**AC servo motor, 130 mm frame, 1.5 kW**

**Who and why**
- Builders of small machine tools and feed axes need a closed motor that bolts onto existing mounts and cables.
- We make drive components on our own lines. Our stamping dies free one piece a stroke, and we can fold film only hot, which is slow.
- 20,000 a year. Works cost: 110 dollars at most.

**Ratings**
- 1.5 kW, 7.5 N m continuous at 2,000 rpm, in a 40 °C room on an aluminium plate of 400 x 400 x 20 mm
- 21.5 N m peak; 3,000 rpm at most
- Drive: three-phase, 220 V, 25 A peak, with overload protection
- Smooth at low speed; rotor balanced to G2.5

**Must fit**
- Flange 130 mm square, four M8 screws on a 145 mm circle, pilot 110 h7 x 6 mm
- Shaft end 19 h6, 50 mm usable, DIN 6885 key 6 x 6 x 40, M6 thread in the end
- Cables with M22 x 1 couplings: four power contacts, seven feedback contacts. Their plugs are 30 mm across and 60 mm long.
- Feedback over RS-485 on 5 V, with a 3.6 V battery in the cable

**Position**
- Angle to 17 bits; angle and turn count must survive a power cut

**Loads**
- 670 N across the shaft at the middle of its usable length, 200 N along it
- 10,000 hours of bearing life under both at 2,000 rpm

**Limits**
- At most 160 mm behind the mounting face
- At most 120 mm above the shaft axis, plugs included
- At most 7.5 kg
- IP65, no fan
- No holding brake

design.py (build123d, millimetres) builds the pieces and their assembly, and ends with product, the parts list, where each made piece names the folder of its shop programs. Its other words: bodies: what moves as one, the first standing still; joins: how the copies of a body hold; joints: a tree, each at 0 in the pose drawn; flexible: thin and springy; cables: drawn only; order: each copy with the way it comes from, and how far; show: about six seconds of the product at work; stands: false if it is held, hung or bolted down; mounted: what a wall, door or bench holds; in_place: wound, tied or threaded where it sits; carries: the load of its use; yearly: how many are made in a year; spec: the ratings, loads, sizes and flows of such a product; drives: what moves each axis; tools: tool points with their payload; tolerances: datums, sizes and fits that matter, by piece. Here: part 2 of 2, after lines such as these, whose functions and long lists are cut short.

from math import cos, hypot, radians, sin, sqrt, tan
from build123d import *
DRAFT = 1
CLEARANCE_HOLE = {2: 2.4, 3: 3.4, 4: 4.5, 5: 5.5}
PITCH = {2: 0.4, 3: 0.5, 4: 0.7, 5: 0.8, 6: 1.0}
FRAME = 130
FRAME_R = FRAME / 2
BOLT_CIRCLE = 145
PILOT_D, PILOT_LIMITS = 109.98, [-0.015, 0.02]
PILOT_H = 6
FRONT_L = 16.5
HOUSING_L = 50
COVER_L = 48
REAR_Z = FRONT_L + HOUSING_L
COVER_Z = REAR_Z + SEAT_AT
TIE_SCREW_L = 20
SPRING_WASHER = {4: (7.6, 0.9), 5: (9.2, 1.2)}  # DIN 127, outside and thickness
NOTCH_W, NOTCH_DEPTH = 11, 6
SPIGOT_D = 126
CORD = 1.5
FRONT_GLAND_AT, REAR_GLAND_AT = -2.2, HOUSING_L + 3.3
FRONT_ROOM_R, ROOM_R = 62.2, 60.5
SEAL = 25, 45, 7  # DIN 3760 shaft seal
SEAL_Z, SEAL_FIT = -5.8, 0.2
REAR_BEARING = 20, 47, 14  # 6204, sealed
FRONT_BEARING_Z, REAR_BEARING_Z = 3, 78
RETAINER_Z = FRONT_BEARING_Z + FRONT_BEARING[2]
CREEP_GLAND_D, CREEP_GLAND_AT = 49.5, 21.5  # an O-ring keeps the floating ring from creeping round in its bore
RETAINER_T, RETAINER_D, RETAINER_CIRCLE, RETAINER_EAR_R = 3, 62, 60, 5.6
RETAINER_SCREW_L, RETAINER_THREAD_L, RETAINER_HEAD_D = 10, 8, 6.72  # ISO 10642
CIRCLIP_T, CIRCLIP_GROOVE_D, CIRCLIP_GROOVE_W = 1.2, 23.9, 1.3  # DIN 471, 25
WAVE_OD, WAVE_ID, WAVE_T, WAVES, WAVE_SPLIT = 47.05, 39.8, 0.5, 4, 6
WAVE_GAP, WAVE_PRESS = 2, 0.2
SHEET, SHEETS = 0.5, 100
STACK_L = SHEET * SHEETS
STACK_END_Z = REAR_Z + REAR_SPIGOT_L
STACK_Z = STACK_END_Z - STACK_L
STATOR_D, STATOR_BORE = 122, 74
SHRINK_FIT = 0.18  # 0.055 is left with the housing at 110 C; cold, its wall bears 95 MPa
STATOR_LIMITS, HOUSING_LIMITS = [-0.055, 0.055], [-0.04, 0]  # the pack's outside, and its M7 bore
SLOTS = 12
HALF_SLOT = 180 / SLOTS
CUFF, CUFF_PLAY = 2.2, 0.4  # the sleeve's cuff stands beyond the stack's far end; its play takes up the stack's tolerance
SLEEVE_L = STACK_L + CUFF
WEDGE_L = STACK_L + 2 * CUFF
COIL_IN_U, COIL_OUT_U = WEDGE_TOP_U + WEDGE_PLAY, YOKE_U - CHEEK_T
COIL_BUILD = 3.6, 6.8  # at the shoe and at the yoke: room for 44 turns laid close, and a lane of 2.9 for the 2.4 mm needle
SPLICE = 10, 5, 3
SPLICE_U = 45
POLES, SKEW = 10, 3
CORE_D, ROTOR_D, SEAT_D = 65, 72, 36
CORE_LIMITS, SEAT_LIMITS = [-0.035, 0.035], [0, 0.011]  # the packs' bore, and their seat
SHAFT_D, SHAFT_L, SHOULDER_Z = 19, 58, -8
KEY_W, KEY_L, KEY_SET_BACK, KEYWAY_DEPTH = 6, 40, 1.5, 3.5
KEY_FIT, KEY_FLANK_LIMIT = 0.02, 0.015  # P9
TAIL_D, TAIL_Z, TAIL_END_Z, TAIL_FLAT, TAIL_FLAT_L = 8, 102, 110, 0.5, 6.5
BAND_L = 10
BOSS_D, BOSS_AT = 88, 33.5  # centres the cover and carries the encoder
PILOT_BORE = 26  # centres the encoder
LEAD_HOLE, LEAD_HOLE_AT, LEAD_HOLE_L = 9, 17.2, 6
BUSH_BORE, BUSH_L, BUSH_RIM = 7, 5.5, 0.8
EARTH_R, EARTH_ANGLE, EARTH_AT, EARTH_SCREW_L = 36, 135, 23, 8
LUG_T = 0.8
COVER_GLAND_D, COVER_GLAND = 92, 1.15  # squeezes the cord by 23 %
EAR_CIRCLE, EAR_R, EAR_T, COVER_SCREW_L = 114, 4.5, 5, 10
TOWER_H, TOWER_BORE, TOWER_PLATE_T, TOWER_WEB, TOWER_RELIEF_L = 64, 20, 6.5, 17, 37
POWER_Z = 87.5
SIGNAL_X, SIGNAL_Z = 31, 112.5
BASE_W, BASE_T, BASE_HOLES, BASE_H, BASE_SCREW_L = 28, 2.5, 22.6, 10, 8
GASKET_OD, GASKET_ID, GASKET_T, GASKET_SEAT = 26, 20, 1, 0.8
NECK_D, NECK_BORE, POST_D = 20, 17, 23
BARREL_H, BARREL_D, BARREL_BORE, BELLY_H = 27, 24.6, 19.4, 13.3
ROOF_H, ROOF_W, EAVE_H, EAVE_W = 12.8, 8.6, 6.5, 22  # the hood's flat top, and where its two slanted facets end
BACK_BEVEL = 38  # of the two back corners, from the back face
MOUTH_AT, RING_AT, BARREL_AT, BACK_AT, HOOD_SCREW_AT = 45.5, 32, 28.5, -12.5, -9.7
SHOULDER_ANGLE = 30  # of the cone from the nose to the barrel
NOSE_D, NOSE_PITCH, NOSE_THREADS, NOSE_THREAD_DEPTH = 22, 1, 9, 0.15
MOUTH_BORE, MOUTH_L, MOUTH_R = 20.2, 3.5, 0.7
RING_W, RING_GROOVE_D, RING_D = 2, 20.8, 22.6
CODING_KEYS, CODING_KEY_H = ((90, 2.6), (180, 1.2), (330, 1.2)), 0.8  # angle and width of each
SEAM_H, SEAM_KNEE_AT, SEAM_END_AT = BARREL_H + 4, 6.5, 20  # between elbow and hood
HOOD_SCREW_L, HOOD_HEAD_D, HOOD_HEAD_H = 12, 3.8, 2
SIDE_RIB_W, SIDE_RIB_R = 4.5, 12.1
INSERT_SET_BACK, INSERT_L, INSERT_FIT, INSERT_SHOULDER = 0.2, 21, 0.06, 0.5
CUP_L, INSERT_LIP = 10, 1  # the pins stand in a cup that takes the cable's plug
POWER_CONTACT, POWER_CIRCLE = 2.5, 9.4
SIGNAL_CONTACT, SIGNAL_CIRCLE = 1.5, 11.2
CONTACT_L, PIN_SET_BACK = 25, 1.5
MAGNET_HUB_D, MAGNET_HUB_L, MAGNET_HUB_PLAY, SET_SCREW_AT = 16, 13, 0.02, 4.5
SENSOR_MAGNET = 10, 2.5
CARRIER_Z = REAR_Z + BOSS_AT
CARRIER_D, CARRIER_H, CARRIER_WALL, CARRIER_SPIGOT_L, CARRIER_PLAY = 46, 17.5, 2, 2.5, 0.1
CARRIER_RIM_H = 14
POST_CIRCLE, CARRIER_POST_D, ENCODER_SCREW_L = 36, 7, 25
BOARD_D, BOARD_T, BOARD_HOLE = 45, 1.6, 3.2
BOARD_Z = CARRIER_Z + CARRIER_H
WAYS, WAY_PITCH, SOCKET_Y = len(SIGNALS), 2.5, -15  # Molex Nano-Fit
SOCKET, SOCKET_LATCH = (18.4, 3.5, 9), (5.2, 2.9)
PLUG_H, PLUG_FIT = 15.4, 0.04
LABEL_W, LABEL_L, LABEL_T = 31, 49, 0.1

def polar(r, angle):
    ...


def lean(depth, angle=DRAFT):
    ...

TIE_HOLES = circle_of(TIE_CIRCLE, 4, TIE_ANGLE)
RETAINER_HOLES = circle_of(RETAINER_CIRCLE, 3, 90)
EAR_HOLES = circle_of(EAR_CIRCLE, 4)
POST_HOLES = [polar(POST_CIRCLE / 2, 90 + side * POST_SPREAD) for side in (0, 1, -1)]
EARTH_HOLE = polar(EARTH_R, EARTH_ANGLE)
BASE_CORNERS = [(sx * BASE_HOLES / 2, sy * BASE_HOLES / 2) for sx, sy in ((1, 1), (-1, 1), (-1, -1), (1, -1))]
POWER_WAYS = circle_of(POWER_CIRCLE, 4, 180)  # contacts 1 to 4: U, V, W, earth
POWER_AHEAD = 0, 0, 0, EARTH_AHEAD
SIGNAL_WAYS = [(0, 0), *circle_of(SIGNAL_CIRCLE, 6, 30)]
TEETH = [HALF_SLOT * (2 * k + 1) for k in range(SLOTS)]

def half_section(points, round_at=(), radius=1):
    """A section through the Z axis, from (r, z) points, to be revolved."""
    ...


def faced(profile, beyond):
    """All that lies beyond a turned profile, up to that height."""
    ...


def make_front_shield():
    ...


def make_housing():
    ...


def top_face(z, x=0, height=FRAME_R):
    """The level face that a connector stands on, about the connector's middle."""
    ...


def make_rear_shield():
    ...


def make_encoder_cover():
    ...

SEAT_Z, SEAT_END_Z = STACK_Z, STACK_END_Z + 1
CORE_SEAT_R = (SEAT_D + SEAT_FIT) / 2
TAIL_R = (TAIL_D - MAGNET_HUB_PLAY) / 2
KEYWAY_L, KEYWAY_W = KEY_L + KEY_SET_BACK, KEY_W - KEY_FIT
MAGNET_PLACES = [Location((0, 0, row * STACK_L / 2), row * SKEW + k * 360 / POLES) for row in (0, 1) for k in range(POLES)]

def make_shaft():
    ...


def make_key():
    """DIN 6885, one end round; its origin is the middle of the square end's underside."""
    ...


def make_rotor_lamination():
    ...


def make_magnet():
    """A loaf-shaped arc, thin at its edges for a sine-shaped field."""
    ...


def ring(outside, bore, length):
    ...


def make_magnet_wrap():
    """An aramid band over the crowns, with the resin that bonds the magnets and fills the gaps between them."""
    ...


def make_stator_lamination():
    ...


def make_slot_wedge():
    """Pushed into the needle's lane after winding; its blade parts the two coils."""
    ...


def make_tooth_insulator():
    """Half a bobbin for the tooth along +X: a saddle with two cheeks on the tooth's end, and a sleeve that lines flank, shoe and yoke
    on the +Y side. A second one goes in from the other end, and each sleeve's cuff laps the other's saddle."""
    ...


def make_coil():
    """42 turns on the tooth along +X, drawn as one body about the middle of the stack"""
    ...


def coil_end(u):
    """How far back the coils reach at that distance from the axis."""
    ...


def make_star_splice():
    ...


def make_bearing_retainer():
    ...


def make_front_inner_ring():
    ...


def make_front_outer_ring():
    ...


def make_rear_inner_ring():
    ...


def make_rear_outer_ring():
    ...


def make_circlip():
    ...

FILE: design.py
def make_wave_washer():
    """Its crests press into the bearing's outer ring; the split lies in a trough on the shield's side."""
    rise = (WAVE_GAP + WAVE_PRESS - WAVE_T) / 2
    angles = range(WAVE_SPLIT // 2, 360, WAVE_SPLIT)
    rims = [Edge.make_spline([Vector(*polar(d / 2, a), rise * (1 + cos(radians(WAVES * a))) - WAVE_PRESS) for a in angles]) for d in (WAVE_ID, WAVE_OD)]
    with BuildPart() as washer:
        add(Solid.extrude(Face.make_surface_from_curves(*rims), (0, 0, WAVE_T)))
    return washer.part


def make_oil_seal():
    """Its open side, with lip and garter spring, faces outward."""
    bore, out, width = SEAL[0] / 2, (SEAL[1] + SEAL_FIT) / 2, SEAL[2]
    section = [(out, 0.3), (out, width - 0.6), (out - 0.6, width), (bore + 0.8, width), (bore + 0.8, 3.5), (bore, 2), (bore + 0.8, 0.8),
               (bore + 2.6, 0.8), (bore + 2.6, 1.4), (bore + 3.6, 1.6), (bore + 3.6, 3), (bore + 2.8, 3.4), (bore + 2.8, width - 2),
               (out - 1.8, width - 2), (out - 1.6, 0), (out - 0.3, 0)]
    with BuildPart() as seal:
        revolve(half_section(section, (9, 10), 0.6), Axis.Z)
    return seal.part


def o_ring(bore):
    with BuildPart() as torus:
        Torus((bore + CORD) / 2, CORD / 2)
    return torus.part


def make_shield_o_ring():
    return o_ring(SPIGOT_D - 2 * CORD)


def make_bearing_o_ring():
    return o_ring(REAR_BEARING[1])


def make_cover_o_ring():
    return o_ring(BOSS_D)


# ---------------------------------------------------------------- encoder

MAGNET_POCKET_D = SENSOR_MAGNET[0] + 0.1
HUB_BORE_L = MAGNET_HUB_L - SENSOR_MAGNET[1]


def make_magnet_hub():
    with BuildPart() as hub:
        add(ring(MAGNET_HUB_D, TAIL_D, MAGNET_HUB_L))
        chamfer(hub.edges().filter_by(GeomType.CIRCLE).group_by(Axis.Z)[0], 0.3)
        chamfer(hub.edges().filter_by(GeomType.CIRCLE).group_by(Axis.Z)[-1].sort_by(SortBy.RADIUS)[-1], 0.3)
        with Locations((0, 0, MAGNET_HUB_L)):
            Hole(MAGNET_POCKET_D / 2, SENSOR_MAGNET[1])
        with BuildSketch(Plane.XZ):
            with Locations((0, SET_SCREW_AT)):
                Circle(3 / 2)
        extrude(amount=MAGNET_HUB_D, mode=Mode.SUBTRACT)
    return hub.part


def make_encoder_magnet():
    with BuildPart() as magnet:
        Cylinder(SENSOR_MAGNET[0] / 2, SENSOR_MAGNET[1], align=(Align.CENTER, Align.CENTER, Align.MIN))
        chamfer(magnet.edges().filter_by(GeomType.CIRCLE), 0.2)
    return magnet.part


def make_encoder_carrier():
    """A cup whose spigot enters the rear shield; the board lies on its three posts."""
    out, spigot = CARRIER_D / 2, (PILOT_BORE - CARRIER_PLAY) / 2
    slope = lean(CARRIER_RIM_H)
    section = [(spigot - 0.4, -CARRIER_SPIGOT_L), (spigot, 0.4 - CARRIER_SPIGOT_L), (spigot, 0), (out, 0), (out - slope, CARRIER_RIM_H),
               (out - CARRIER_WALL + slope, CARRIER_RIM_H), (out - CARRIER_WALL, CARRIER_WALL), (spigot - CARRIER_WALL + 0.2, CARRIER_WALL),
               (spigot - CARRIER_WALL, -CARRIER_SPIGOT_L)]
    with BuildPart() as carrier:
        revolve(half_section(section, (6,), 0.8), Axis.Z)
        with BuildSketch(Plane.XY.offset(1)):
            with Locations(*POST_HOLES):
                Circle(CARRIER_POST_D / 2 + 0.3)
        extrude(amount=CARRIER_H - 1, taper=DRAFT)
        with BuildSketch(Plane.XY.offset(CARRIER_H)):
            with Locations(*POST_HOLES):
                Circle(CLEARANCE_HOLE[3] / 2 + 0.1)
        extrude(amount=-CARRIER_H, taper=0.6, mode=Mode.SUBTRACT)
    return carrier.part


SOCKET_PINS = [(((WAYS - 1) / 2 - k) * WAY_PITCH, SOCKET_Y) for k in range(WAYS)]  # on the board, seen from its parts' side


def make_encoder_board():
    """The bare board; its parts face the magnet, its socket faces the cover."""
    with BuildPart() as board:
        with BuildSketch():
            Circle(BOARD_D / 2)
            with Locations(*POST_HOLES):
                Circle(BOARD_HOLE / 2, mode=Mode.SUBTRACT)
        extrude(amount=BOARD_T)
    return board.part


def make_encoder_socket():
    """The shroud for the plug's latch lies toward +Y."""
    length, width, height = SOCKET
    with BuildPart() as socket:
        with BuildSketch():
            Rectangle(length, width)
            Rectangle(SOCKET_LATCH[0], width / 2 + SOCKET_LATCH[1], align=(Align.CENTER, Align.MIN))
        extrude(amount=height)
        with BuildSketch(Plane.XY.offset(height)):
            Rectangle(length - 1, width - 1)
            Rectangle(SOCKET_LATCH[0] - 1, width / 2 + SOCKET_LATCH[1] - 0.5, align=(Align.CENTER, Align.MIN))
        extrude(amount=1.5 - height, mode=Mode.SUBTRACT)
    return socket.part


def make_encoder_plug():
    """Its latch keys it to the socket's shroud; the latch's barb is left off"""
    length, width, height = SOCKET
    with BuildPart() as plug:
        with BuildSketch(Plane.XY.offset(1.5)):
            Rectangle(length - 1 + PLUG_FIT, width - 1 + PLUG_FIT)
            Rectangle(SOCKET_LATCH[0] - 1.2, width / 2 + SOCKET_LATCH[1] - 0.7, align=(Align.CENTER, Align.MIN))
        extrude(amount=PLUG_H - 1.5)
        with BuildSketch(Plane.XY.offset(PLUG_H)):
            Rectangle(length, width)
        extrude(amount=height + 0.3 - PLUG_H)
    return plug.part


# ---------------------------------------------------------------- connectors: Z is up, the mouth points to -Y

BARREL = Plane((0, 0, BARREL_H), x_dir=(1, 0, 0), z_dir=(0, -1, 0))
BARREL_AXIS = Axis(BARREL.origin, BARREL.z_dir)


def coding_keys(lining=0):
    """Three keys in the mouth clock the insert; lined by its lip, they clock the cable's plug."""
    with BuildSketch() as keys:
        for angle, width in CODING_KEYS:
            with PolarLocations(MOUTH_BORE / 2 - CODING_KEY_H - lining, 1, angle):
                Rectangle(NOSE_D / 2, width + lining, align=(Align.MIN, Align.CENTER))
        Circle(MOUTH_BORE / 2 + 0.1, mode=Mode.INTERSECT)
    return keys.sketch


def make_connector_base():
    with BuildPart() as base:
        with BuildSketch():
            RectangleRounded(BASE_W, BASE_W, 2)
        extrude(amount=BASE_T)
        collar = [(0, BASE_T), (POST_D / 2 + 1.5, BASE_T), (POST_D / 2, BASE_H - 2), (POST_D / 2 + 0.6, BASE_H - 2), (POST_D / 2 + 0.6, BASE_H), (0, BASE_H)]
        revolve(half_section(collar), Axis.Z)
        with BuildSketch(Plane.YZ):
            Polygon((-1, BASE_T), (1, BASE_T), (SIDE_RIB_W / 2, BASE_H), (-SIDE_RIB_W / 2, BASE_H), align=None)
        extrude(amount=POST_D / 2 + 1.7, both=True)
        Hole(NECK_D / 2)
        Hole(GASKET_OD / 2 + 0.4, GASKET_SEAT)
        with Locations(*BASE_CORNERS):
            Hole(3.2 / 2)
    return base.part


HOOD_TOP = BARREL_H + ROOF_H
HOOD_SCREW_PLACE = Pos(0, -HOOD_SCREW_AT, HOOD_TOP - HOOD_HEAD_H)
HOOD_THREAD_END = HOOD_TOP - HOOD_HEAD_H - HOOD_SCREW_L - 1


def faceted_barrel():
    """Round below; above, a flat top between slanted facets. Its back corners are bevelled, and a cone leads to the nose."""
    half, length = BARREL_D / 2, BARREL_AT - BACK_AT
    facets = [(half, half - BELLY_H), (half, BELLY_H - half), (EAVE_W / 2, EAVE_H), (ROOF_W / 2, ROOF_H)]
    plan = [(BARREL_D, -MOUTH_AT), (BARREL_D, -BACK_AT - lean(BARREL_D - ROOF_W / 2, BACK_BEVEL)), (ROOF_W / 2, -BACK_AT)]
    shoulder = [(NOSE_D / 2, BARREL_AT), (NOSE_D, BARREL_AT - lean(NOSE_D / 2, SHOULDER_ANGLE))]
    with BuildPart() as barrel:
        with BuildSketch(BARREL.offset(BACK_AT)):
            with BuildLine():
                roof = Polyline(*facets, *[(-x, y) for x, y in facets[::-1]])
                ThreePointArc(roof @ 1, (0, -BELLY_H), roof @ 0)
            make_face()
        extrude(amount=length)
        with BuildSketch():
            Polygon(*plan, *[(-x, y) for x, y in plan[::-1]], align=None)
        extrude(amount=2 * BARREL_H, mode=Mode.INTERSECT)
        revolve(BARREL * faced(shoulder, MOUTH_AT), BARREL_AXIS, mode=Mode.SUBTRACT)
    return barrel.part


def coupling_nose():
    """With the groove for the black ring; the coupling thread is drawn as rounded rings"""
    crest, root, groove = NOSE_D / 2, NOSE_D / 2 - NOSE_THREAD_DEPTH, RING_GROOVE_D / 2
    first = MOUTH_AT - (NOSE_THREADS + 1) * NOSE_PITCH
    thread = [(root if k % 2 else crest, first + k * NOSE_PITCH / 2) for k in range(2 * NOSE_THREADS + 1)]
    neck = [(0, BARREL_AT), (crest, BARREL_AT), (crest, RING_AT - RING_W / 2), (groove, RING_AT - RING_W / 2),
            (groove, RING_AT + RING_W / 2), (crest, RING_AT + RING_W / 2)]
    with BuildPart() as nose:
        revolve(BARREL * half_section([*thread, (crest, MOUTH_AT), (0, MOUTH_AT), *neck], range(len(thread) + 1), MOUTH_R), BARREL_AXIS)
    return nose.part


def receptacle():
    """Elbow and hood as one."""
    with BuildPart() as shell:
        add(faceted_barrel())
        add(coupling_nose())
        post = [(0, BASE_T), (NECK_D / 2, BASE_T), (NECK_D / 2, BASE_H), (POST_D / 2 + 0.6, BASE_H), (POST_D / 2 + 0.6, BASE_H + 1.5),
                (POST_D / 2, BASE_H + 2), (POST_D / 2, BARREL_H), (0, BARREL_H)]
        revolve(half_section(post), Axis.Z)
        with BuildSketch(Plane.XY.offset(BASE_H)):
            RectangleRounded(2 * SIDE_RIB_R, SIDE_RIB_W, 0.8)
        extrude(amount=BARREL_H - BASE_H)

        # mouth, seat for the insert, and the wires' way
        for bore, depth in ((MOUTH_BORE, MOUTH_L), (BARREL_BORE, INSERT_SET_BACK + INSERT_L), (BARREL_BORE - 2 * INSERT_SHOULDER, MOUTH_AT + 3)):
            with BuildSketch(BARREL.offset(MOUTH_AT)):
                Circle(bore / 2)
            extrude(amount=-depth, mode=Mode.SUBTRACT)
        Hole(NECK_BORE / 2, BARREL_H + 5)
        extrude(BARREL.offset(MOUTH_AT) * coding_keys(), amount=-INSERT_SET_BACK - INSERT_L)

        # boss and hole for the screw that closes the hood
        with BuildSketch(Plane.XY.offset(HOOD_THREAD_END - 1)):
            with Locations((0, -HOOD_SCREW_AT)):
                Circle(2.4)
        extrude(amount=SEAM_H + 3 - HOOD_THREAD_END)
        with Locations((0, -HOOD_SCREW_AT, HOOD_TOP)):
            CounterBoreHole(2 / 2, HOOD_HEAD_D / 2 + 0.1, HOOD_HEAD_H, HOOD_TOP - HOOD_THREAD_END)
    return shell.part


def under_seam():
    with BuildPart() as under:
        with BuildSketch(Plane.YZ):
            foot = BARREL_H - BELLY_H - 1
            Polygon((BARREL_D, 0), (BARREL_D, SEAM_H), (-SEAM_KNEE_AT, SEAM_H), (-SEAM_END_AT, foot), (-SEAM_END_AT, 0), align=None)
        extrude(amount=BARREL_D, both=True)
    return under.part


def make_connector_elbow():
    """Open at the top and toward the mouth until the hood goes on."""
    with BuildPart() as elbow:
        add(receptacle())
        add(under_seam(), mode=Mode.INTERSECT)
    return elbow.part


def make_connector_hood():
    """Holds the insert; while it is off, the contacts' tails are reached from behind."""
    with BuildPart() as hood:
        add(receptacle())
        add(under_seam(), mode=Mode.SUBTRACT)
        with Locations(HOOD_SCREW_PLACE):
            Hole(CLEARANCE_HOLE[2] / 2, HOOD_SCREW_L)
    return hood.part


def make_coupling_ring():
    with BuildPart() as rubber:
        add(ring(RING_D, RING_GROOVE_D, RING_W))
        fillet(rubber.edges().filter_by(GeomType.CIRCLE).sort_by(SortBy.RADIUS)[-2:], 0.6)
    return rubber.part


def insert(ways, contact):
    """Its lip lines the shell's mouth and keys."""
    with BuildPart() as plastic:
        for d, length in ((BARREL_BORE + INSERT_FIT, INSERT_L), (MOUTH_BORE - INSERT_FIT, MOUTH_L - 2 * INSERT_SET_BACK)):
            with BuildSketch():
                Circle(d / 2)
                add(coding_keys(), mode=Mode.SUBTRACT)
            extrude(amount=-length)
        with BuildSketch():
            Circle(MOUTH_BORE / 2 - INSERT_LIP)
            add(coding_keys(INSERT_LIP), mode=Mode.SUBTRACT)
        extrude(amount=-CUP_L, mode=Mode.SUBTRACT)
        with Locations(*ways):
            Hole(contact / 2)
    return plastic.part


def make_power_insert():
    return insert(POWER_WAYS, POWER_CONTACT)


def make_signal_insert():
    return insert(SIGNAL_WAYS, SIGNAL_CONTACT)


def contact(d):
    """A pin with a domed tip; the sockets are on the drive's cable, which is the live side."""
    with BuildPart() as pin:
        Cylinder(d / 2, CONTACT_L, align=(Align.CENTER, Align.CENTER, Align.MAX))
        fillet(pin.edges().sort_by(Axis.Z)[-1], 0.4 * d)
    return pin.part


def make_power_contact():
    return contact(POWER_CONTACT)


def make_signal_contact():
    return contact(SIGNAL_CONTACT)


def make_connector_gasket():
    return ring(GASKET_OD, GASKET_ID, GASKET_T)


def make_lead_bush():
    """Keeps the leads off the edges of their hole."""
    hole, bore = LEAD_HOLE / 2 + 0.1, BUSH_BORE / 2
    section = [(bore, -BUSH_L), (hole - 0.3, -BUSH_L), (hole, 1 - BUSH_L), (hole, 0), (hole + BUSH_RIM, 0), (hole + BUSH_RIM, BUSH_RIM), (bore, BUSH_RIM)]
    with BuildPart() as bush:
        revolve(half_section(section, (0, 6), 0.4), Axis.Z)
    return bush.part


def make_earth_lug():
    """Ring terminal for M4; its barrel points along +X."""
    with BuildPart() as lug:
        with BuildSketch():
            Circle(4)
            Rectangle(8, 3.4, align=(Align.MIN, Align.CENTER))
            Circle(4.3 / 2, mode=Mode.SUBTRACT)
        extrude(amount=LUG_T)
        with BuildSketch(Plane.YZ.offset(6.5)):
            with Locations((0, 1.9)):
                Circle(1.8)
        extrude(amount=5)
    return lug.part


def make_rating_label():
    """Left blank; it follows the housing's round."""
    with BuildPart() as label:
        add(ring(FRAME + 2 * LABEL_T, FRAME, LABEL_L))
        with BuildSketch(top_face(LABEL_L / 2)):
            RectangleRounded(LABEL_W, LABEL_L, 2)
        extrude(amount=5, both=True, mode=Mode.INTERSECT)
    return label.part


# ---------------------------------------------------------------- screws

def screw(d, length, head_d, head_h, key, edge):
    with BuildPart() as bolt:
        tip = min(0.12 * d, 0.6)
        section = [(0, -length), (d / 2 - tip, -length), (d / 2, tip - length), (d / 2, 0), (head_d / 2, 0), (head_d / 2, head_h), (0, head_h)]
        revolve(half_section(section, (5,), edge), Axis.Z)
        with BuildSketch(Plane.XY.offset(head_h)):
            RegularPolygon(key / 2, 6, major_radius=False)
        extrude(amount=-0.55 * head_h, mode=Mode.SUBTRACT)
    return bolt.part


def locking_screw(d, plain):
    """The screw with a captive spring washer, pressed flat; the washer's face is the origin."""
    outside, thickness = SPRING_WASHER[d]
    with BuildPart() as bolt:
        Cylinder(outside / 2, thickness, align=(Align.CENTER, Align.CENTER, Align.MIN))
        with Locations((0, 0, thickness)):
            add(plain)
    return bolt.part


def make_rear_screw():
    return locking_screw(5, make_front_screw())


def make_front_screw():
    return screw(5, TIE_SCREW_L, 8.5, 5, 4, 0.5)


def make_cover_screw():
    return screw(4, COVER_SCREW_L, 7, 4, 3, 0.4)


def make_earth_screw():
    return locking_screw(4, screw(4, EARTH_SCREW_L, 7, 4, 3, 0.4))


def make_connector_screw():
    return screw(3, BASE_SCREW_L, 5.5, 3, 2.5, 0.3)


def make_encoder_screw():
    return screw(3, ENCODER_SCREW_L, 5.5, 3, 2.5, 0.3)


def make_retainer_screw():
    """Countersunk; its origin is the middle of its top face."""
    head = RETAINER_HEAD_D / 2
    section = [(0, -RETAINER_SCREW_L), (1.2, -RETAINER_SCREW_L), (3 / 2, 0.3 - RETAINER_SCREW_L), (3 / 2, 3 / 2 - head), (head, 0), (0, 0)]
    with BuildPart() as bolt:
        revolve(half_section(section), Axis.Z)
        with BuildSketch():
            RegularPolygon(2 / 2, 6, major_radius=False)
        extrude(amount=-1.3, mode=Mode.SUBTRACT)
    return bolt.part


def make_hood_screw():
    return screw(2, HOOD_SCREW_L, HOOD_HEAD_D, HOOD_HEAD_H, 1.5, 0.2)


def make_set_screw():
    with BuildPart() as grub:
        Cylinder(3 / 2, 4, align=(Align.CENTER, Align.CENTER, Align.MAX))
        chamfer(grub.edges().sort_by(Axis.Z)[0], 0.36)
        with BuildSketch():
            RegularPolygon(1.5 / 2, 6, major_radius=False)
        extrude(amount=-1.6, mode=Mode.SUBTRACT)
    return grub.part


# ---------------------------------------------------------------- assembly

MOTOR = Plane((0, 0, FRAME_R), x_dir=(-1, 0, 0), z_dir=(0, 1, 0)).location
FORWARD = Rot(0, 180, 0)


def at(z, xy=(0, 0), turn=0):
    """A place on the motor, z behind the mounting face."""
    return MOTOR * Pos(*xy, z) * Rot(0, 0, turn)


POWER = Pos(0, POWER_Z, FRAME)
SIGNAL = Pos(-SIGNAL_X, SIGNAL_Z, FRAME_R + TOWER_H)
INSERT_FACE = BARREL.offset(MOUTH_AT - INSERT_SET_BACK).location
STAR_TOOTH = TEETH[10]
COIL_SLOPE = Vector(COIL_OUT_U - COIL_IN_U, 0, COIL_BUILD[1] - COIL_BUILD[0])
STAR = at(0, turn=STAR_TOOTH) * Plane((SPLICE_U, 0, coil_end(SPLICE_U)), x_dir=COIL_SLOPE, z_dir=COIL_SLOPE.cross(Axis.Y.direction)).location
EARTH = at(REAR_Z + EARTH_AT, EARTH_HOLE, EARTH_ANGLE + 90) * FORWARD
BOARD = at(BOARD_Z + BOARD_T) * FORWARD
SOCKET_PLACE = BOARD * Pos(0, SOCKET_Y) * Rot(180, 0, 0)
HALF_CORES = at(STACK_Z + STACK_L / 2) * Rot(180, 0, 0), at(STACK_Z + STACK_L / 2, turn=SKEW)  # two packs back to back, their pegs outward

if __name__ == "__main__":
    stator_lamination, tooth_insulator, coil = make_stator_lamination(), make_tooth_insulator(), make_coil()
    rotor_lamination, magnet, slot_wedge = make_rotor_lamination(), make_magnet(), make_slot_wedge()
    shield_o_ring, connector_gasket = make_shield_o_ring(), make_connector_gasket()
    connector_base, connector_elbow, coupling_ring = make_connector_base(), make_connector_elbow(), make_coupling_ring()
    connector_hood, hood_screw, power_contact, signal_contact = make_connector_hood(), make_hood_screw(), make_power_contact(), make_signal_contact()
    front_screw, cover_screw, connector_screw = make_front_screw(), make_cover_screw(), make_connector_screw()
    encoder_screw, retainer_screw, rear_screw = make_encoder_screw(), make_retainer_screw(), make_rear_screw()
    assembly = Compound(children=[
        at(0) * make_front_shield(),  # Front shield-1
        at(FRONT_L) * make_housing(),  # Housing-1
        at(REAR_Z) * make_rear_shield(),  # Rear shield-1
        at(COVER_Z) * make_encoder_cover(),  # Encoder cover-1
        at(FRONT_L + (HOUSING_L - LABEL_L) / 2) * make_rating_label(),  # Rating label-1
        *[at(FRONT_L + gland) * shield_o_ring for gland in (FRONT_GLAND_AT, REAR_GLAND_AT)],  # Shield O-ring
        at(COVER_Z + COVER_GLAND / 2) * make_cover_o_ring(),  # Cover O-ring-1
        *[at(NOTCH_DEPTH, xy) * FORWARD * front_screw for xy in TIE_HOLES],  # Front screw
        *[at(REAR_Z + BAND_L, xy) * rear_screw for xy in TIE_HOLES],  # Rear screw
        *[at(COVER_Z + EAR_T, xy) * cover_screw for xy in EAR_HOLES],  # Cover screw
        *[at(STACK_Z + k * SHEET) * stator_lamination for k in range(SHEETS)],  # Stator lamination
        *[at(STACK_Z - CUFF, turn=tooth - HALF_SLOT) * slot_wedge for tooth in TEETH],  # Slot wedge
        *[at(STACK_Z, turn=tooth) * Rot(180, 0, 0) * tooth_insulator for tooth in TEETH],  # Tooth insulator
        *[at(STACK_END_Z, turn=tooth) * tooth_insulator for tooth in TEETH],  # Tooth insulator
        *[at(STACK_Z + STACK_L / 2, turn=tooth) * coil for tooth in TEETH],  # Coil
        STAR * make_star_splice(),  # Star splice-1
        at(REAR_Z) * top_face(LEAD_HOLE_AT).location * make_lead_bush(),  # Lead bush-1
        EARTH * make_earth_lug(),  # Earth lug-1
        EARTH * Pos(0, 0, LUG_T) * make_earth_screw(),  # Earth screw-1
        at(0) * make_shaft(),  # Shaft-1
        at(KEY_SET_BACK - SHAFT_L, (0, KEYWAY_DEPTH - SHAFT_D / 2)) * make_key(),  # Key-1
        *[half * Pos(0, 0, k * SHEET) * rotor_lamination for half in HALF_CORES for k in range(SHEETS // 2)],  # Rotor lamination
        *[at(STACK_Z) * place * magnet for place in MAGNET_PLACES],  # Magnet
        at(STACK_Z) * make_magnet_wrap(),  # Magnet wrap-1
        at(SEAL_Z) * make_oil_seal(),  # Oil seal-1
        at(FRONT_BEARING_Z - CIRCLIP_T) * make_circlip(),  # Circlip-1
        at(FRONT_BEARING_Z) * make_front_inner_ring(),  # Front inner ring-1
        at(FRONT_BEARING_Z) * make_front_outer_ring(),  # Front outer ring-1
        at(RETAINER_Z) * make_bearing_retainer(),  # Bearing retainer-1
        *[at(RETAINER_Z + RETAINER_T, xy) * retainer_screw for xy in RETAINER_HOLES],  # Retainer screw
        at(REAR_BEARING_Z) * make_rear_inner_ring(),  # Rear inner ring-1
        at(REAR_BEARING_Z) * make_rear_outer_ring(),  # Rear outer ring-1
        at(REAR_BEARING_Z + REAR_BEARING[2]) * make_wave_washer(),  # Wave washer-1
        at(REAR_Z + CREEP_GLAND_AT) * make_bearing_o_ring(),  # Bearing O-ring-1
        at(TAIL_Z) * make_magnet_hub(),  # Magnet hub-1
        at(TAIL_Z + SET_SCREW_AT, (0, TAIL_FLAT - TAIL_R - 4)) * Rot(90, 0, 0) * make_set_screw(),  # Set screw-1
        at(TAIL_Z + HUB_BORE_L) * make_encoder_magnet(),  # Encoder magnet-1
        at(CARRIER_Z) * make_encoder_carrier(),  # Encoder carrier-1
        BOARD * make_encoder_board(),  # Encoder board-1
        *[at(BOARD_Z + BOARD_T, xy) * encoder_screw for xy in POST_HOLES],  # Encoder screw
        SOCKET_PLACE * make_encoder_socket(),  # Encoder socket-1
        SOCKET_PLACE * make_encoder_plug(),  # Encoder plug-1
        *[place * Pos(0, 0, (GASKET_SEAT - GASKET_T) / 2) * connector_gasket for place in (POWER, SIGNAL)],  # Connector gasket
        *[place * connector_base for place in (POWER, SIGNAL)],  # Connector base
        *[place * Pos(*xy, BASE_T) * connector_screw for place in (POWER, SIGNAL) for xy in BASE_CORNERS],  # Connector screw
        *[place * connector_elbow for place in (POWER, SIGNAL)],  # Connector elbow
        *[place * connector_hood for place in (POWER, SIGNAL)],  # Connector hood
        *[place * HOOD_SCREW_PLACE * hood_screw for place in (POWER, SIGNAL)],  # Hood screw
        *[place * BARREL.offset(RING_AT - RING_W / 2).location * coupling_ring for place in (POWER, SIGNAL)],  # Coupling ring
        POWER * INSERT_FACE * make_power_insert(),  # Power insert-1
        SIGNAL * INSERT_FACE * make_signal_insert(),  # Signal insert-1
        *[POWER * INSERT_FACE * Pos(*xy, ahead - PIN_SET_BACK) * power_contact for xy, ahead in zip(POWER_WAYS, POWER_AHEAD)],  # Power contact
        *[SIGNAL * INSERT_FACE * Pos(*xy, -PIN_SET_BACK) * signal_contact for xy in SIGNAL_WAYS],  # Signal contact
    ])


# ---------------------------------------------------------------- wiring

WIRE_D, LEAD_D, SIGNAL_D = 1.4, 2.4, 1
PHASE_RADII = 43, 46.5, 50  # each phase runs round the coil ends on a circle of its own
LEAD_RADII = 47, 47.5, 50.5
LEAD_LANES = 83.1, 85.5  # between two coils' cheeks and the boss of the cover's top screw
LEAD_OVER_Z = 86.4  # over the jumpers
LEAD_SPREAD = 1.25
LEAD_DROP = 10  # from a contact to the end of its lead's bend in the elbow
CONTACT_END = MOUTH_AT - INSERT_SET_BACK - PIN_SET_BACK - CONTACT_L


def way(point, direction, place=MOTOR):
    """A point of a cable and its direction there."""
    start = (place * Pos(*point)).position
    return ["frame", start, ((place * Pos(Vector(point) + Vector(direction).normalized())).position - start)]


def around(r, angle, z, sense):
    return way((*polar(r, angle), z), (*polar(sense, angle + 90), 0))


def on_coil(r, angle, sense, d=WIRE_D):
    return around(r, angle, coil_end(r) + d / 2, sense)


def jumper(r, first, last):
    """Sleeved winding wire from one coil to another, over the coils between them."""
    over = [around(r, angle, coil_end(r) + 2, 1) for angle in range(int(first + HALF_SLOT), int(last), int(2 * HALF_SLOT))]
    return [on_coil(r, first + 2, 1), *over, on_coil(r, last - 2, 1)]


def into_star(side, across):
    return way((across, side * SPLICE[0] / 2, SPLICE[2] / 2), (0, -side, 0), STAR)


def winding():
    """Each phase: two neighbouring coils, the two opposite them, and the star point."""
    runs = [jumper(r, TEETH[2 * phase + a], TEETH[2 * phase + b]) for phase, r in enumerate(PHASE_RADII) for a, b in ((0, 1), (1, 6), (6, 7))]
    runs.append([*jumper(PHASE_RADII[0], TEETH[7], TEETH[9])[:-1], into_star(-1, -1)])
    runs.append([on_coil(PHASE_RADII[1], TEETH[9] + 2, 1), into_star(-1, 1)])
    runs.append([on_coil(PHASE_RADII[1], TEETH[11] - 2, -1), into_star(1, 0)])
    return [{"d": WIRE_D, "finish": "copper", "through": run} for run in runs]


def power_lead(k, side, lane, finish, inside):
    """From contact k + 1, in a bow that lets the hood lift off, down the elbow and through the rear shield."""
    x, up = POWER_WAYS[k]
    across, back = -side * LEAD_SPREAD, lane - POWER_Z
    through = [way((x, POWER_AHEAD[k] - CONTACT_END, BARREL_H + up), (0, 1, 0), POWER),
               way((2 * across + 0.2 * x, back + 3 + 0.4 * up, BARREL_H + up - LEAD_DROP), (0, 0, -1), POWER),
               way((across, back, BASE_T), (0, 0, -1), POWER),
               way((side * LEAD_SPREAD, ROOM_R - 1, lane), (0, -1, 0)), *inside]
    return {"d": LEAD_D, "finish": finish, "through": through}

def signal_wire(k, finish):
    """From pin k + 1 of the board's plug, in a loop that lets the cover come off far enough to unplug it, and up the tower to contact k + 1."""
    (x, up), loop_z = SIGNAL_WAYS[k], BOARD_Z + BOARD_T + PLUG_H + 4.5
    spread, tower_x, tower_z = 1.2 * (k - (WAYS - 1) / 2), SIGNAL_X - 0.3 * x, SIGNAL_Z + 0.3 * up
    through = [way((*SOCKET_PINS[k], -PLUG_H), (0, 0, -1), BOARD),
               way((-SOCKET_PINS[k][0], SOCKET_Y + 4.5, loop_z), (0, 1, 0)),
               way((spread - 12, 8, loop_z - 1), (0, 1, 0)),
               way((4, 22 - spread, loop_z - 2), (1, 0, 0)),
               way((22 - spread, -2, loop_z - 4), (0, -1, -0.2)),
               way((tower_x - 2, SOCKET_Y - 3, tower_z + 10), (0.2, 0, -1)),
               way((tower_x, 4, tower_z), (0, 1, 0)),
               way((0.3 * x, 0.3 * up, BASE_H + 2), (0, 0, 1), SIGNAL),
               way((x, -CONTACT_END, BARREL_H + up), (0, -1, 0), SIGNAL)]
    return {"d": SIGNAL_D, "finish": finish, "through": through}


def copies(name, last, first=1):
    return [f"{name}-{k}" for k in range(first, last + 1)]


def stacked(sheets):
    """The interlocks between the sheets of one pack."""
    return [[upper, lower, "press"] for lower, upper in zip(sheets, sheets[1:])]


def with_washer(d, length):
    thread = {"male": True, "d": d, "pitch": PITCH[d], "from": [0, 0, 0], "to": [0, 0, SPRING_WASHER[d][1] - length]}
    return {"bought": f"socket head screw M{d} x {length}, 8.8, with captive spring washer", "material": "bolt steel 23MnB4", "threads": [thread]}


def held(r, z, size):
    """A round face, by a point on it, and the limits of its diameter."""
    return {"at": [r, 0, z], "size": size}


def put(names, side, travel):
    return {"put": [names] if isinstance(names, str) else names, "from": side, "travel": travel}


REAR, FRONT, ABOVE, BELOW = [0, 1, 0], [0, -1, 0], [0, 0, 1], [0, 0, -1]
HOOD = "hood of an angled receptacle M22 x 1, with seals, IP65"
HOOD_THREAD = {"male": False, "d": 2, "pitch": PITCH[2], "from": [0, -HOOD_SCREW_AT, SEAM_H], "to": [0, -HOOD_SCREW_AT, HOOD_THREAD_END]}
STATOR_PACK = copies("Stator lamination", SHEETS)
FRONT_PACK, REAR_PACK = copies("Rotor lamination", SHEETS // 2), copies("Rotor lamination", SHEETS, SHEETS // 2 + 1)
FRONT_UNIT, REAR_UNIT = "BEARING 6205", "BEARING 6204"

product = {
    "name": "AC servo motor, 130 frame, 1.5 kW",
    "yearly": 20000,
    "pieces": {
        # The front shield is painted black all over, and its face, pilot and hub are then turned bright: given as one finish
        "Front shield": {"folder": "front_shield", "material": "aluminium A380", "finish": "aluminium", "inside": "black paint"},
        "Housing": {"folder": "housing", "material": "aluminium 6063-T6", "finish": "black paint"},
        "Rear shield": {"folder": "rear_shield", "material": "aluminium A380", "finish": "black paint"},
        "Encoder cover": {"folder": "encoder_cover", "material": "aluminium A380", "finish": "black paint"},
        "Shaft": {"folder": "shaft", "material": "steel C45", "finish": "steel"},
        "Stator lamination": {"folder": "stator_lamination", "material": "electrical steel M400-50A", "finish": "steel"},
        "Rotor lamination": {"folder": "rotor_lamination", "material": "electrical steel M400-50A", "finish": "steel"},
        "Slot wedge": {"folder": "slot_wedge", "material": "PPS-GF40", "finish": "#e6d9b8 plastic"},
        "Tooth insulator": {"folder": "tooth_insulator", "material": "PPS-GF40", "finish": "#e6d9b8 plastic"},
        "Bearing retainer": {"folder": "bearing_retainer", "material": "structural steel S355", "finish": "zinc steel"},
        "Magnet hub": {"folder": "magnet_hub", "material": "brass C360", "finish": "brass"},
        "Encoder carrier": {"folder": "encoder_carrier", "material": "PBT-GF30 V0", "finish": "black plastic"},
        "Encoder board": {"folder": "encoder_board", "material": "FR4", "finish": "green plastic"},
        "Connector gasket": {"folder": "connector_gasket", "material": "rubber FKM", "finish": "black rubber"},
        "Coil": {"bought": "enamelled copper winding wire 1.1 mm, class 180, 42 turns wound on the tooth", "material": "copper", "finish": "copper", "grams": 55},
        "Star splice": {"bought": "crimp splice 4 mm2 in a glass-braid sleeve, class 180", "material": "copper", "finish": "yellow plastic", "grams": 1},
        "Magnet": {"bought": "NdFeB arc magnet N42UH, 18 x 25 x 3.5, nickel plated", "material": "neodymium", "finish": "nickel", "grams": 9.6},
        "Magnet wrap": {"bought": "epoxy potting resin over an aramid band", "material": "epoxy resin", "finish": "#d9c98a plastic", "grams": 15},
        "Key": {"bought": "parallel key DIN 6885, 6 x 6 x 40, one end round", "material": "steel C45", "finish": "steel", "grams": 11},
        "Front inner ring": {"bought": FRONT_UNIT},
        "Front outer ring": {"bought": FRONT_UNIT},
        "Rear inner ring": {"bought": REAR_UNIT},
        "Rear outer ring": {"bought": REAR_UNIT},
        "Circlip": {"bought": "circlip DIN 471 25 x 1.2", "material": "spring steel", "finish": "blackened steel", "flexible": True, "grams": 2},
        "Wave washer": {"bought": "wave spring washer 47 x 39.8 x 0.5, gap type, 4 waves, 3.7 free, 150 N at 2", "material": "spring steel",
                        "finish": "blackened steel", "flexible": True, "grams": 2},
        "Oil seal": {"bought": "radial shaft seal DIN 3760 A 25 x 45 x 7 FKM", "material": "rubber FKM", "finish": "#18221f rubber", "grams": 11},
        "Shield O-ring": {"bought": "ORING 123x1.5", "material": "rubber FKM"},
        "Bearing O-ring": {"bought": "ORING 47x1.5", "material": "rubber FKM"},
        "Cover O-ring": {"bought": "ORING 88x1.5", "material": "rubber FKM"},
        "Encoder magnet": {"bought": "NdFeB disc magnet N35SH, 10 x 2.5, magnetised across", "material": "neodymium", "finish": "nickel", "grams": 1.5},
        "Encoder socket": {"bought": "Molex Nano-Fit header 105309, 7 ways, gold, 115 C", "material": "PPS-GF40", "finish": "black plastic", "grams": 1},
        "Encoder plug": {"bought": "Molex Nano-Fit plug 105307, 7 ways, gold, 115 C", "material": "PA6-GF30 V0", "finish": "black plastic", "grams": 1},
        # Base, elbow, hood and insert are sold as one sealed receptacle; the elbow swivels on its base, which frees the four screws: drawn fixed
        "Connector base": {"bought": "swivel flange 28 x 28 for an angled M22 receptacle", "material": "zinc", "finish": "nickel", "grams": 14},
        "Connector elbow": {"bought": "open neck of the angled receptacle, for its swivel flange", "material": "zinc", "finish": "nickel", "grams": 32, "threads": [HOOD_THREAD]},
        "Connector hood": {"bought": HOOD, "material": "zinc", "finish": "nickel", "grams": 38},
        "Coupling ring": {"bought": HOOD, "material": "rubber FKM", "finish": "black rubber", "grams": 0.2},
        "Power insert": {"bought": "connector insert, 4 pins, 500 V 25 A", "material": "PBT-GF30 V0", "finish": "black plastic", "grams": 7},
        "Power contact": {"bought": "connector insert, 4 pins, 500 V 25 A", "material": "brass C360", "finish": "gold", "grams": 1.2},
        "Signal insert": {"bought": "connector insert, 7 pins, 60 V 5 A", "material": "PBT-GF30 V0", "finish": "black plastic", "grams": 7},
        "Signal contact": {"bought": "connector insert, 7 pins, 60 V 5 A", "material": "brass C360", "finish": "gold", "grams": 0.5},
        "Lead bush": {"bought": "silicone cable grommet for a 9 mm hole, bore 7", "material": "silicone", "finish": "black rubber", "grams": 0.3},
        "Earth lug": {"bought": "ring terminal M4 for 1.5 mm2, tinned", "material": "copper", "finish": "tin", "grams": 0.8},
        "Rating label": {"bought": "self-adhesive polyester label 49 x 31", "material": "PET", "finish": "#dcdce4 plastic", "grams": 0.2},
        # Screws without a spring washer, and the set screw, go in with thread-locker: not listed as a join
        "Front screw": {"bought": f"ISO4762 M5x{TIE_SCREW_L}", "finish": "blackened steel"},
        "Rear screw": {**with_washer(5, TIE_SCREW_L), "finish": "blackened steel", "grams": 4.7},
        "Cover screw": {"bought": f"ISO4762 M4x{COVER_SCREW_L}", "finish": "blackened steel"},
        "Earth screw": {**with_washer(4, EARTH_SCREW_L), "finish": "zinc steel", "grams": 2},
        "Connector screw": {"bought": f"ISO4762 M3x{BASE_SCREW_L}", "finish": "blackened steel"},
        "Encoder screw": {"bought": f"ISO4762 M3x{ENCODER_SCREW_L}", "finish": "blackened steel"},
        "Retainer screw": {"bought": f"ISO10642 M3x{RETAINER_SCREW_L}", "finish": "blackened steel"},
        "Hood screw": {"bought": f"ISO4762 M2x{HOOD_SCREW_L}", "finish": "stainless steel"},
        "Set screw": {"bought": "ISO4026 M3x4", "finish": "stainless steel"},
    },
    "bodies": {
        "frame": ["Front shield-1"],
        "rotor": ["Shaft-1", "Key-1", *FRONT_PACK, *REAR_PACK, *copies("Magnet", 2 * POLES), "Magnet wrap-1",
                  "Circlip-1", "Front inner ring-1", "Rear inner ring-1", "Magnet hub-1", "Set screw-1", "Encoder magnet-1"],
    },
    "joins": [
        # The sheets leave their dies as interlocked packs; the stator's is shrunk into the housing at 150 C
        *stacked(STATOR_PACK), *stacked(FRONT_PACK), *stacked(REAR_PACK),
        *[[sheet, "Housing-1", "press"] for sheet in STATOR_PACK],
        *[[sheet, "Shaft-1", "press"] for sheet in FRONT_PACK + REAR_PACK],
        # The same resin bonds the magnets to the core, and the band is wound on before it is poured
        *[["Magnet wrap-1", magnet_name, "glue"] for magnet_name in copies("Magnet", 2 * POLES)],
        *[[f"Coil-{k % SLOTS + 1}", f"Tooth insulator-{k + 1}", "tie"] for k in range(2 * SLOTS)],
        # The wound pack is impregnated with class H varnish, which sets wedges, splice and laced leads: the varnish is not drawn
        *[[f"Slot wedge-{k}", f"Tooth insulator-{k}", "glue"] for k in range(1, SLOTS + 1)],
        ["Star splice-1", "Coil-11", "glue"],
        ["Key-1", "Shaft-1", "press"],
        ["Front inner ring-1", "Shaft-1", "press"],
        ["Front outer ring-1", "Front shield-1", "press"],
        ["Rear inner ring-1", "Shaft-1", "press"],
        ["Wave washer-1", "Rear shield-1", "press"],
        ["Circlip-1", "Shaft-1", "snap"],
        ["Oil seal-1", "Front shield-1", "press"],
        ["Lead bush-1", "Rear shield-1", "press"],
        ["Encoder magnet-1", "Magnet hub-1", "glue"],
        ["Encoder socket-1", "Encoder board-1", "solder"],
        ["Encoder plug-1", "Encoder socket-1", "press"],
        *[[f"Connector elbow-{k}", f"Connector base-{k}", "press"] for k in (1, 2)],  # a swivel with its own retaining ring and seal
        ["Power insert-1", "Connector hood-1", "press"],
        ["Signal insert-1", "Connector hood-2", "press"],
        ["Rating label-1", "Housing-1", "glue"],
    ],
    # The fits that carry the torque, and the faces that the customer's machine meets
    "tolerances": {
        "Stator lamination": {"features": [held((STATOR_D + SHRINK_FIT) / 2, SHEET / 2, STATOR_LIMITS)]},
        "Housing": {"features": [held(STATOR_D / 2, HOUSING_L / 2, HOUSING_LIMITS)]},
        "Rotor lamination": {"features": [held(SEAT_D / 2, SHEET / 2, CORE_LIMITS)]},
        "Shaft": {"features": [held(CORE_SEAT_R, SEAT_Z + STACK_L / 2, SEAT_LIMITS), held(SHAFT_D / 2, -SHAFT_L / 2, "h6"),
                               *[{"at": [side * KEYWAY_W / 2, (KEYWAY_DEPTH - SHAFT_D) / 2, -SHAFT_L / 2], "place": KEY_FLANK_LIMIT} for side in (1, -1)]]},
        "Front shield": {"features": [held(PILOT_D / 2, -PILOT_H / 2, PILOT_LIMITS)]},
    },
    "joints": [{"name": "shaft", "type": "hinge", "on": "frame", "moves": "rotor", "at": [0, 0, FRAME_R], "axis": [0, 1, 0]}],
    # Direct drive: 1.03 N m an ampere with the magnets at 100 C, and 68.3 V between lines at 1,000 rpm when cold.
    # The rated torque holds up to 2,000 rpm in a 40 C room, on this frame's usual mounting plate: aluminium, 400 x 400 x 20.
    # The frame then stays under 105 C, and the winding under 155 C: wire, varnish, sleeves, leads and PPS bear 180.
    "drives": [{"joint": "shaft", "by": ["Coil-1", "Magnet-1"], "rated": 7.5, "peak": 21.5, "speed": 3000 * 6, "brake": False}],
    "tools": [{"on": "Shaft-1", "at": [0, (SHOULDER_Z - SHAFT_L) / 2, FRAME_R], "payload_kg": 68}],  # the shaft's side load of 670 N as a mass
    # Supply rails; the servo drive, with its fuses, contactor and stop circuit, stands in a cabinet.
    #   U, V, W: from the drive, 220 V, 7.8 A rated and 25 A peak; power contacts 1 to 3, three leads of 1.5 mm2, four coils each, star splice.
    #   From the first tooth on, the coils are wound U+ U- V- V+ W+ W- U- U+ V+ V- W- W+. The drive's I2t limit guards them against heat.
    #   Earth: power contact 4, green-yellow lead of 1.5 mm2, ring lug and its own screw in the rear shield.
    #   5 V, 0.1 A and its return: from the drive's feedback port; signal contacts 1 and 2, plug, encoder board (3.3 V made on the board).
    #   RS-485 pair to the drive's feedback input: contacts 3 and 4. Screen: contact 7.
    #   Battery 3.6 V in the drive's cable, for the turn counter: contacts 5 and 6, through a resistor and a diode that keep it from being charged.
    #   There is no brake and no fan.
    # All leads and signal wires are stranded and insulated with FEP (200 C); the power leads are rated 600 V.
    # The phase leads are laced to the coil ends up to their way out, and are drawn taut through the bush as the rear shield closes.
    # All leads are threaded up through gasket, base and open elbow; their crimped contacts click into the keyed insert from behind, before the hood goes on.
    "cables": [
        *winding(),
        power_lead(0, 1, LEAD_LANES[1], "red plastic",
                   [around(LEAD_RADII[0], TEETH[2] - 5, LEAD_OVER_Z, -1), around(LEAD_RADII[0], TEETH[1], LEAD_OVER_Z, -1),
                    on_coil(LEAD_RADII[0], TEETH[0], -1, LEAD_D)]),
        power_lead(1, 1, LEAD_LANES[0], "blue plastic", [on_coil(LEAD_RADII[1], TEETH[2] - 4, -1, LEAD_D)]),
        power_lead(2, -1, LEAD_LANES[0], "black plastic",
                   [around(LEAD_RADII[2], TEETH[3] + 2, coil_end(LEAD_RADII[2]) + LEAD_D / 2 + 0.3, 1), on_coil(LEAD_RADII[2], TEETH[4], 1, LEAD_D)]),
        power_lead(3, -1, LEAD_LANES[1], "#9ac42a plastic", [way((11.5, 0, 1.9), (-1, 0, 0), EARTH)]),
        *[signal_wire(k, f"{colour} plastic") for k, colour in enumerate(("red", "black", "blue", "yellow", "orange", "brown", "grey"))],
    ],
    "order": [
        # The bare pack is needle-wound, wedged, varnished and flash-tested before it meets the housing
        {"group": "wound pack", "steps": [
            {"put": STATOR_PACK[:1]},
            *[put(sheet, REAR, 1) for sheet in STATOR_PACK[1:]],
            put(copies("Tooth insulator", SLOTS), FRONT, SLEEVE_L + 5),
            put(copies("Tooth insulator", 2 * SLOTS, SLOTS + 1), REAR, SLEEVE_L + 5),
            {"put": copies("Coil", SLOTS), "in_place": "wound"},
            put(copies("Slot wedge", SLOTS), REAR, WEDGE_L + 10),
            put("Star splice-1", REAR, 10)]},
        {"group": "stator", "steps": [
            {"put": ["Housing-1"]},
            put("@wound pack", REAR, STACK_L + 15),
            put("Shield O-ring-1", FRONT, 10),
            put("Shield O-ring-2", REAR, 20)]},
        {"group": "front pack", "steps": [{"put": FRONT_PACK[:1]}, *[put(sheet, FRONT, 1) for sheet in FRONT_PACK[1:]]]},
        {"group": "rear pack", "steps": [{"put": REAR_PACK[:1]}, *[put(sheet, REAR, 1) for sheet in REAR_PACK[1:]]]},
        {"group": "rotor", "steps": [
            {"put": ["Shaft-1"]},
            put("@front pack", REAR, TAIL_END_Z - STACK_Z + 2),
            put("@rear pack", REAR, TAIL_END_Z - STACK_Z - STACK_L / 2 + 2),
            put(copies("Magnet", POLES), FRONT, STACK_L),
            put(copies("Magnet", 2 * POLES, POLES + 1), REAR, STACK_L),
            {"put": ["Magnet wrap-1"], "in_place": "poured"},
            put(["Rear inner ring-1", "Rear outer ring-1"], REAR, 40)]},
        {"group": "rear shield", "steps": [
            {"put": ["Rear shield-1"]},
            put("Lead bush-1", ABOVE, 10),
            put("Earth lug-1", FRONT, 30),
            put("Earth screw-1", FRONT, 35),
            put("Wave washer-1", FRONT, 35),
            put("Bearing O-ring-1", FRONT, 30)]},
        {"group": "encoder board", "steps": [{"put": ["Encoder board-1"]}, put("Encoder socket-1", REAR, 10)]},
        {"group": "power hood", "steps": [
            {"put": ["Connector hood-1", "Coupling ring-1"]},
            put(["Power insert-1", *copies("Power contact", len(POWER_WAYS))], FRONT, 30)]},
        {"group": "signal hood", "steps": [
            {"put": ["Connector hood-2", "Coupling ring-2"]},
            put(["Signal insert-1", *copies("Signal contact", WAYS)], FRONT, 30)]},
        {"put": ["Front shield-1"]},
        put(["Front inner ring-1", "Front outer ring-1"], REAR, 25),
        put("Bearing retainer-1", REAR, 10),
        put(copies("Retainer screw", 3), REAR, 15),
        put("@rotor", REAR, 90),
        put("Circlip-1", FRONT, 70),
        put("@stator", REAR, 110),
        put(copies("Front screw", 4), FRONT, 30),
        put("@rear shield", REAR, 50),
        put(copies("Rear screw", 4), REAR, 50),
        put("Oil seal-1", FRONT, 65),
        put("Key-1", BELOW, 10),
        put("Magnet hub-1", REAR, 15),
        put("Set screw-1", BELOW, 10),
        put("Encoder magnet-1", REAR, 10),
        put("Encoder carrier-1", REAR, 25),
        put("@encoder board", REAR, 10),
        put(copies("Encoder screw", 3), REAR, 35),
        put("Encoder plug-1", REAR, 10),
        put("Cover O-ring-1", REAR, 40),
        put("Encoder cover-1", REAR, 40),
        put(copies("Cover screw", 4), REAR, 60),
        put(copies("Connector gasket", 2), ABOVE, 10),
        put(copies("Connector base", 2), ABOVE, 10),
        put(copies("Connector screw", 8), ABOVE, 25),
        put(copies("Connector elbow", 2), ABOVE, 15),
        put("@signal hood", ABOVE, 25),
        put("@power hood", ABOVE, 25),
        put(copies("Hood screw", 2), ABOVE, 20),
        put("Rating label-1", ABOVE, 5),
    ],
    "show": [
        {"move": {"shaft": 90}, "seconds": 0.8},
        {"move": {"shaft": 180}, "seconds": 0.8},
        {"move": {"shaft": -180}, "seconds": 1.4},
        {"move": {"shaft": 1080}, "seconds": 3, "steady": True},
    ],
    "stands": False,
    "mounted": ["Front shield-1"],
    "carries": [{"on": ["Shaft-1"], "newtons": 670}],
    "spec": {
        "grams": 6600,
        "size": [FRAME, SHAFT_L + COVER_Z + COVER_L, FRAME + HOOD_TOP],
        "volts": 220, "watts": 1500, "ip": 65,
        "mates": [["Front shield-1", f"PCD {BOLT_CIRCLE}"]],
        "loads": [{"on": "Shaft-1", "newtons": 200, "way": REAR, "at": [0, -SHAFT_L, FRAME_R]}, {"joint": "shaft", "newton_metres": 21.5}],
    },
}
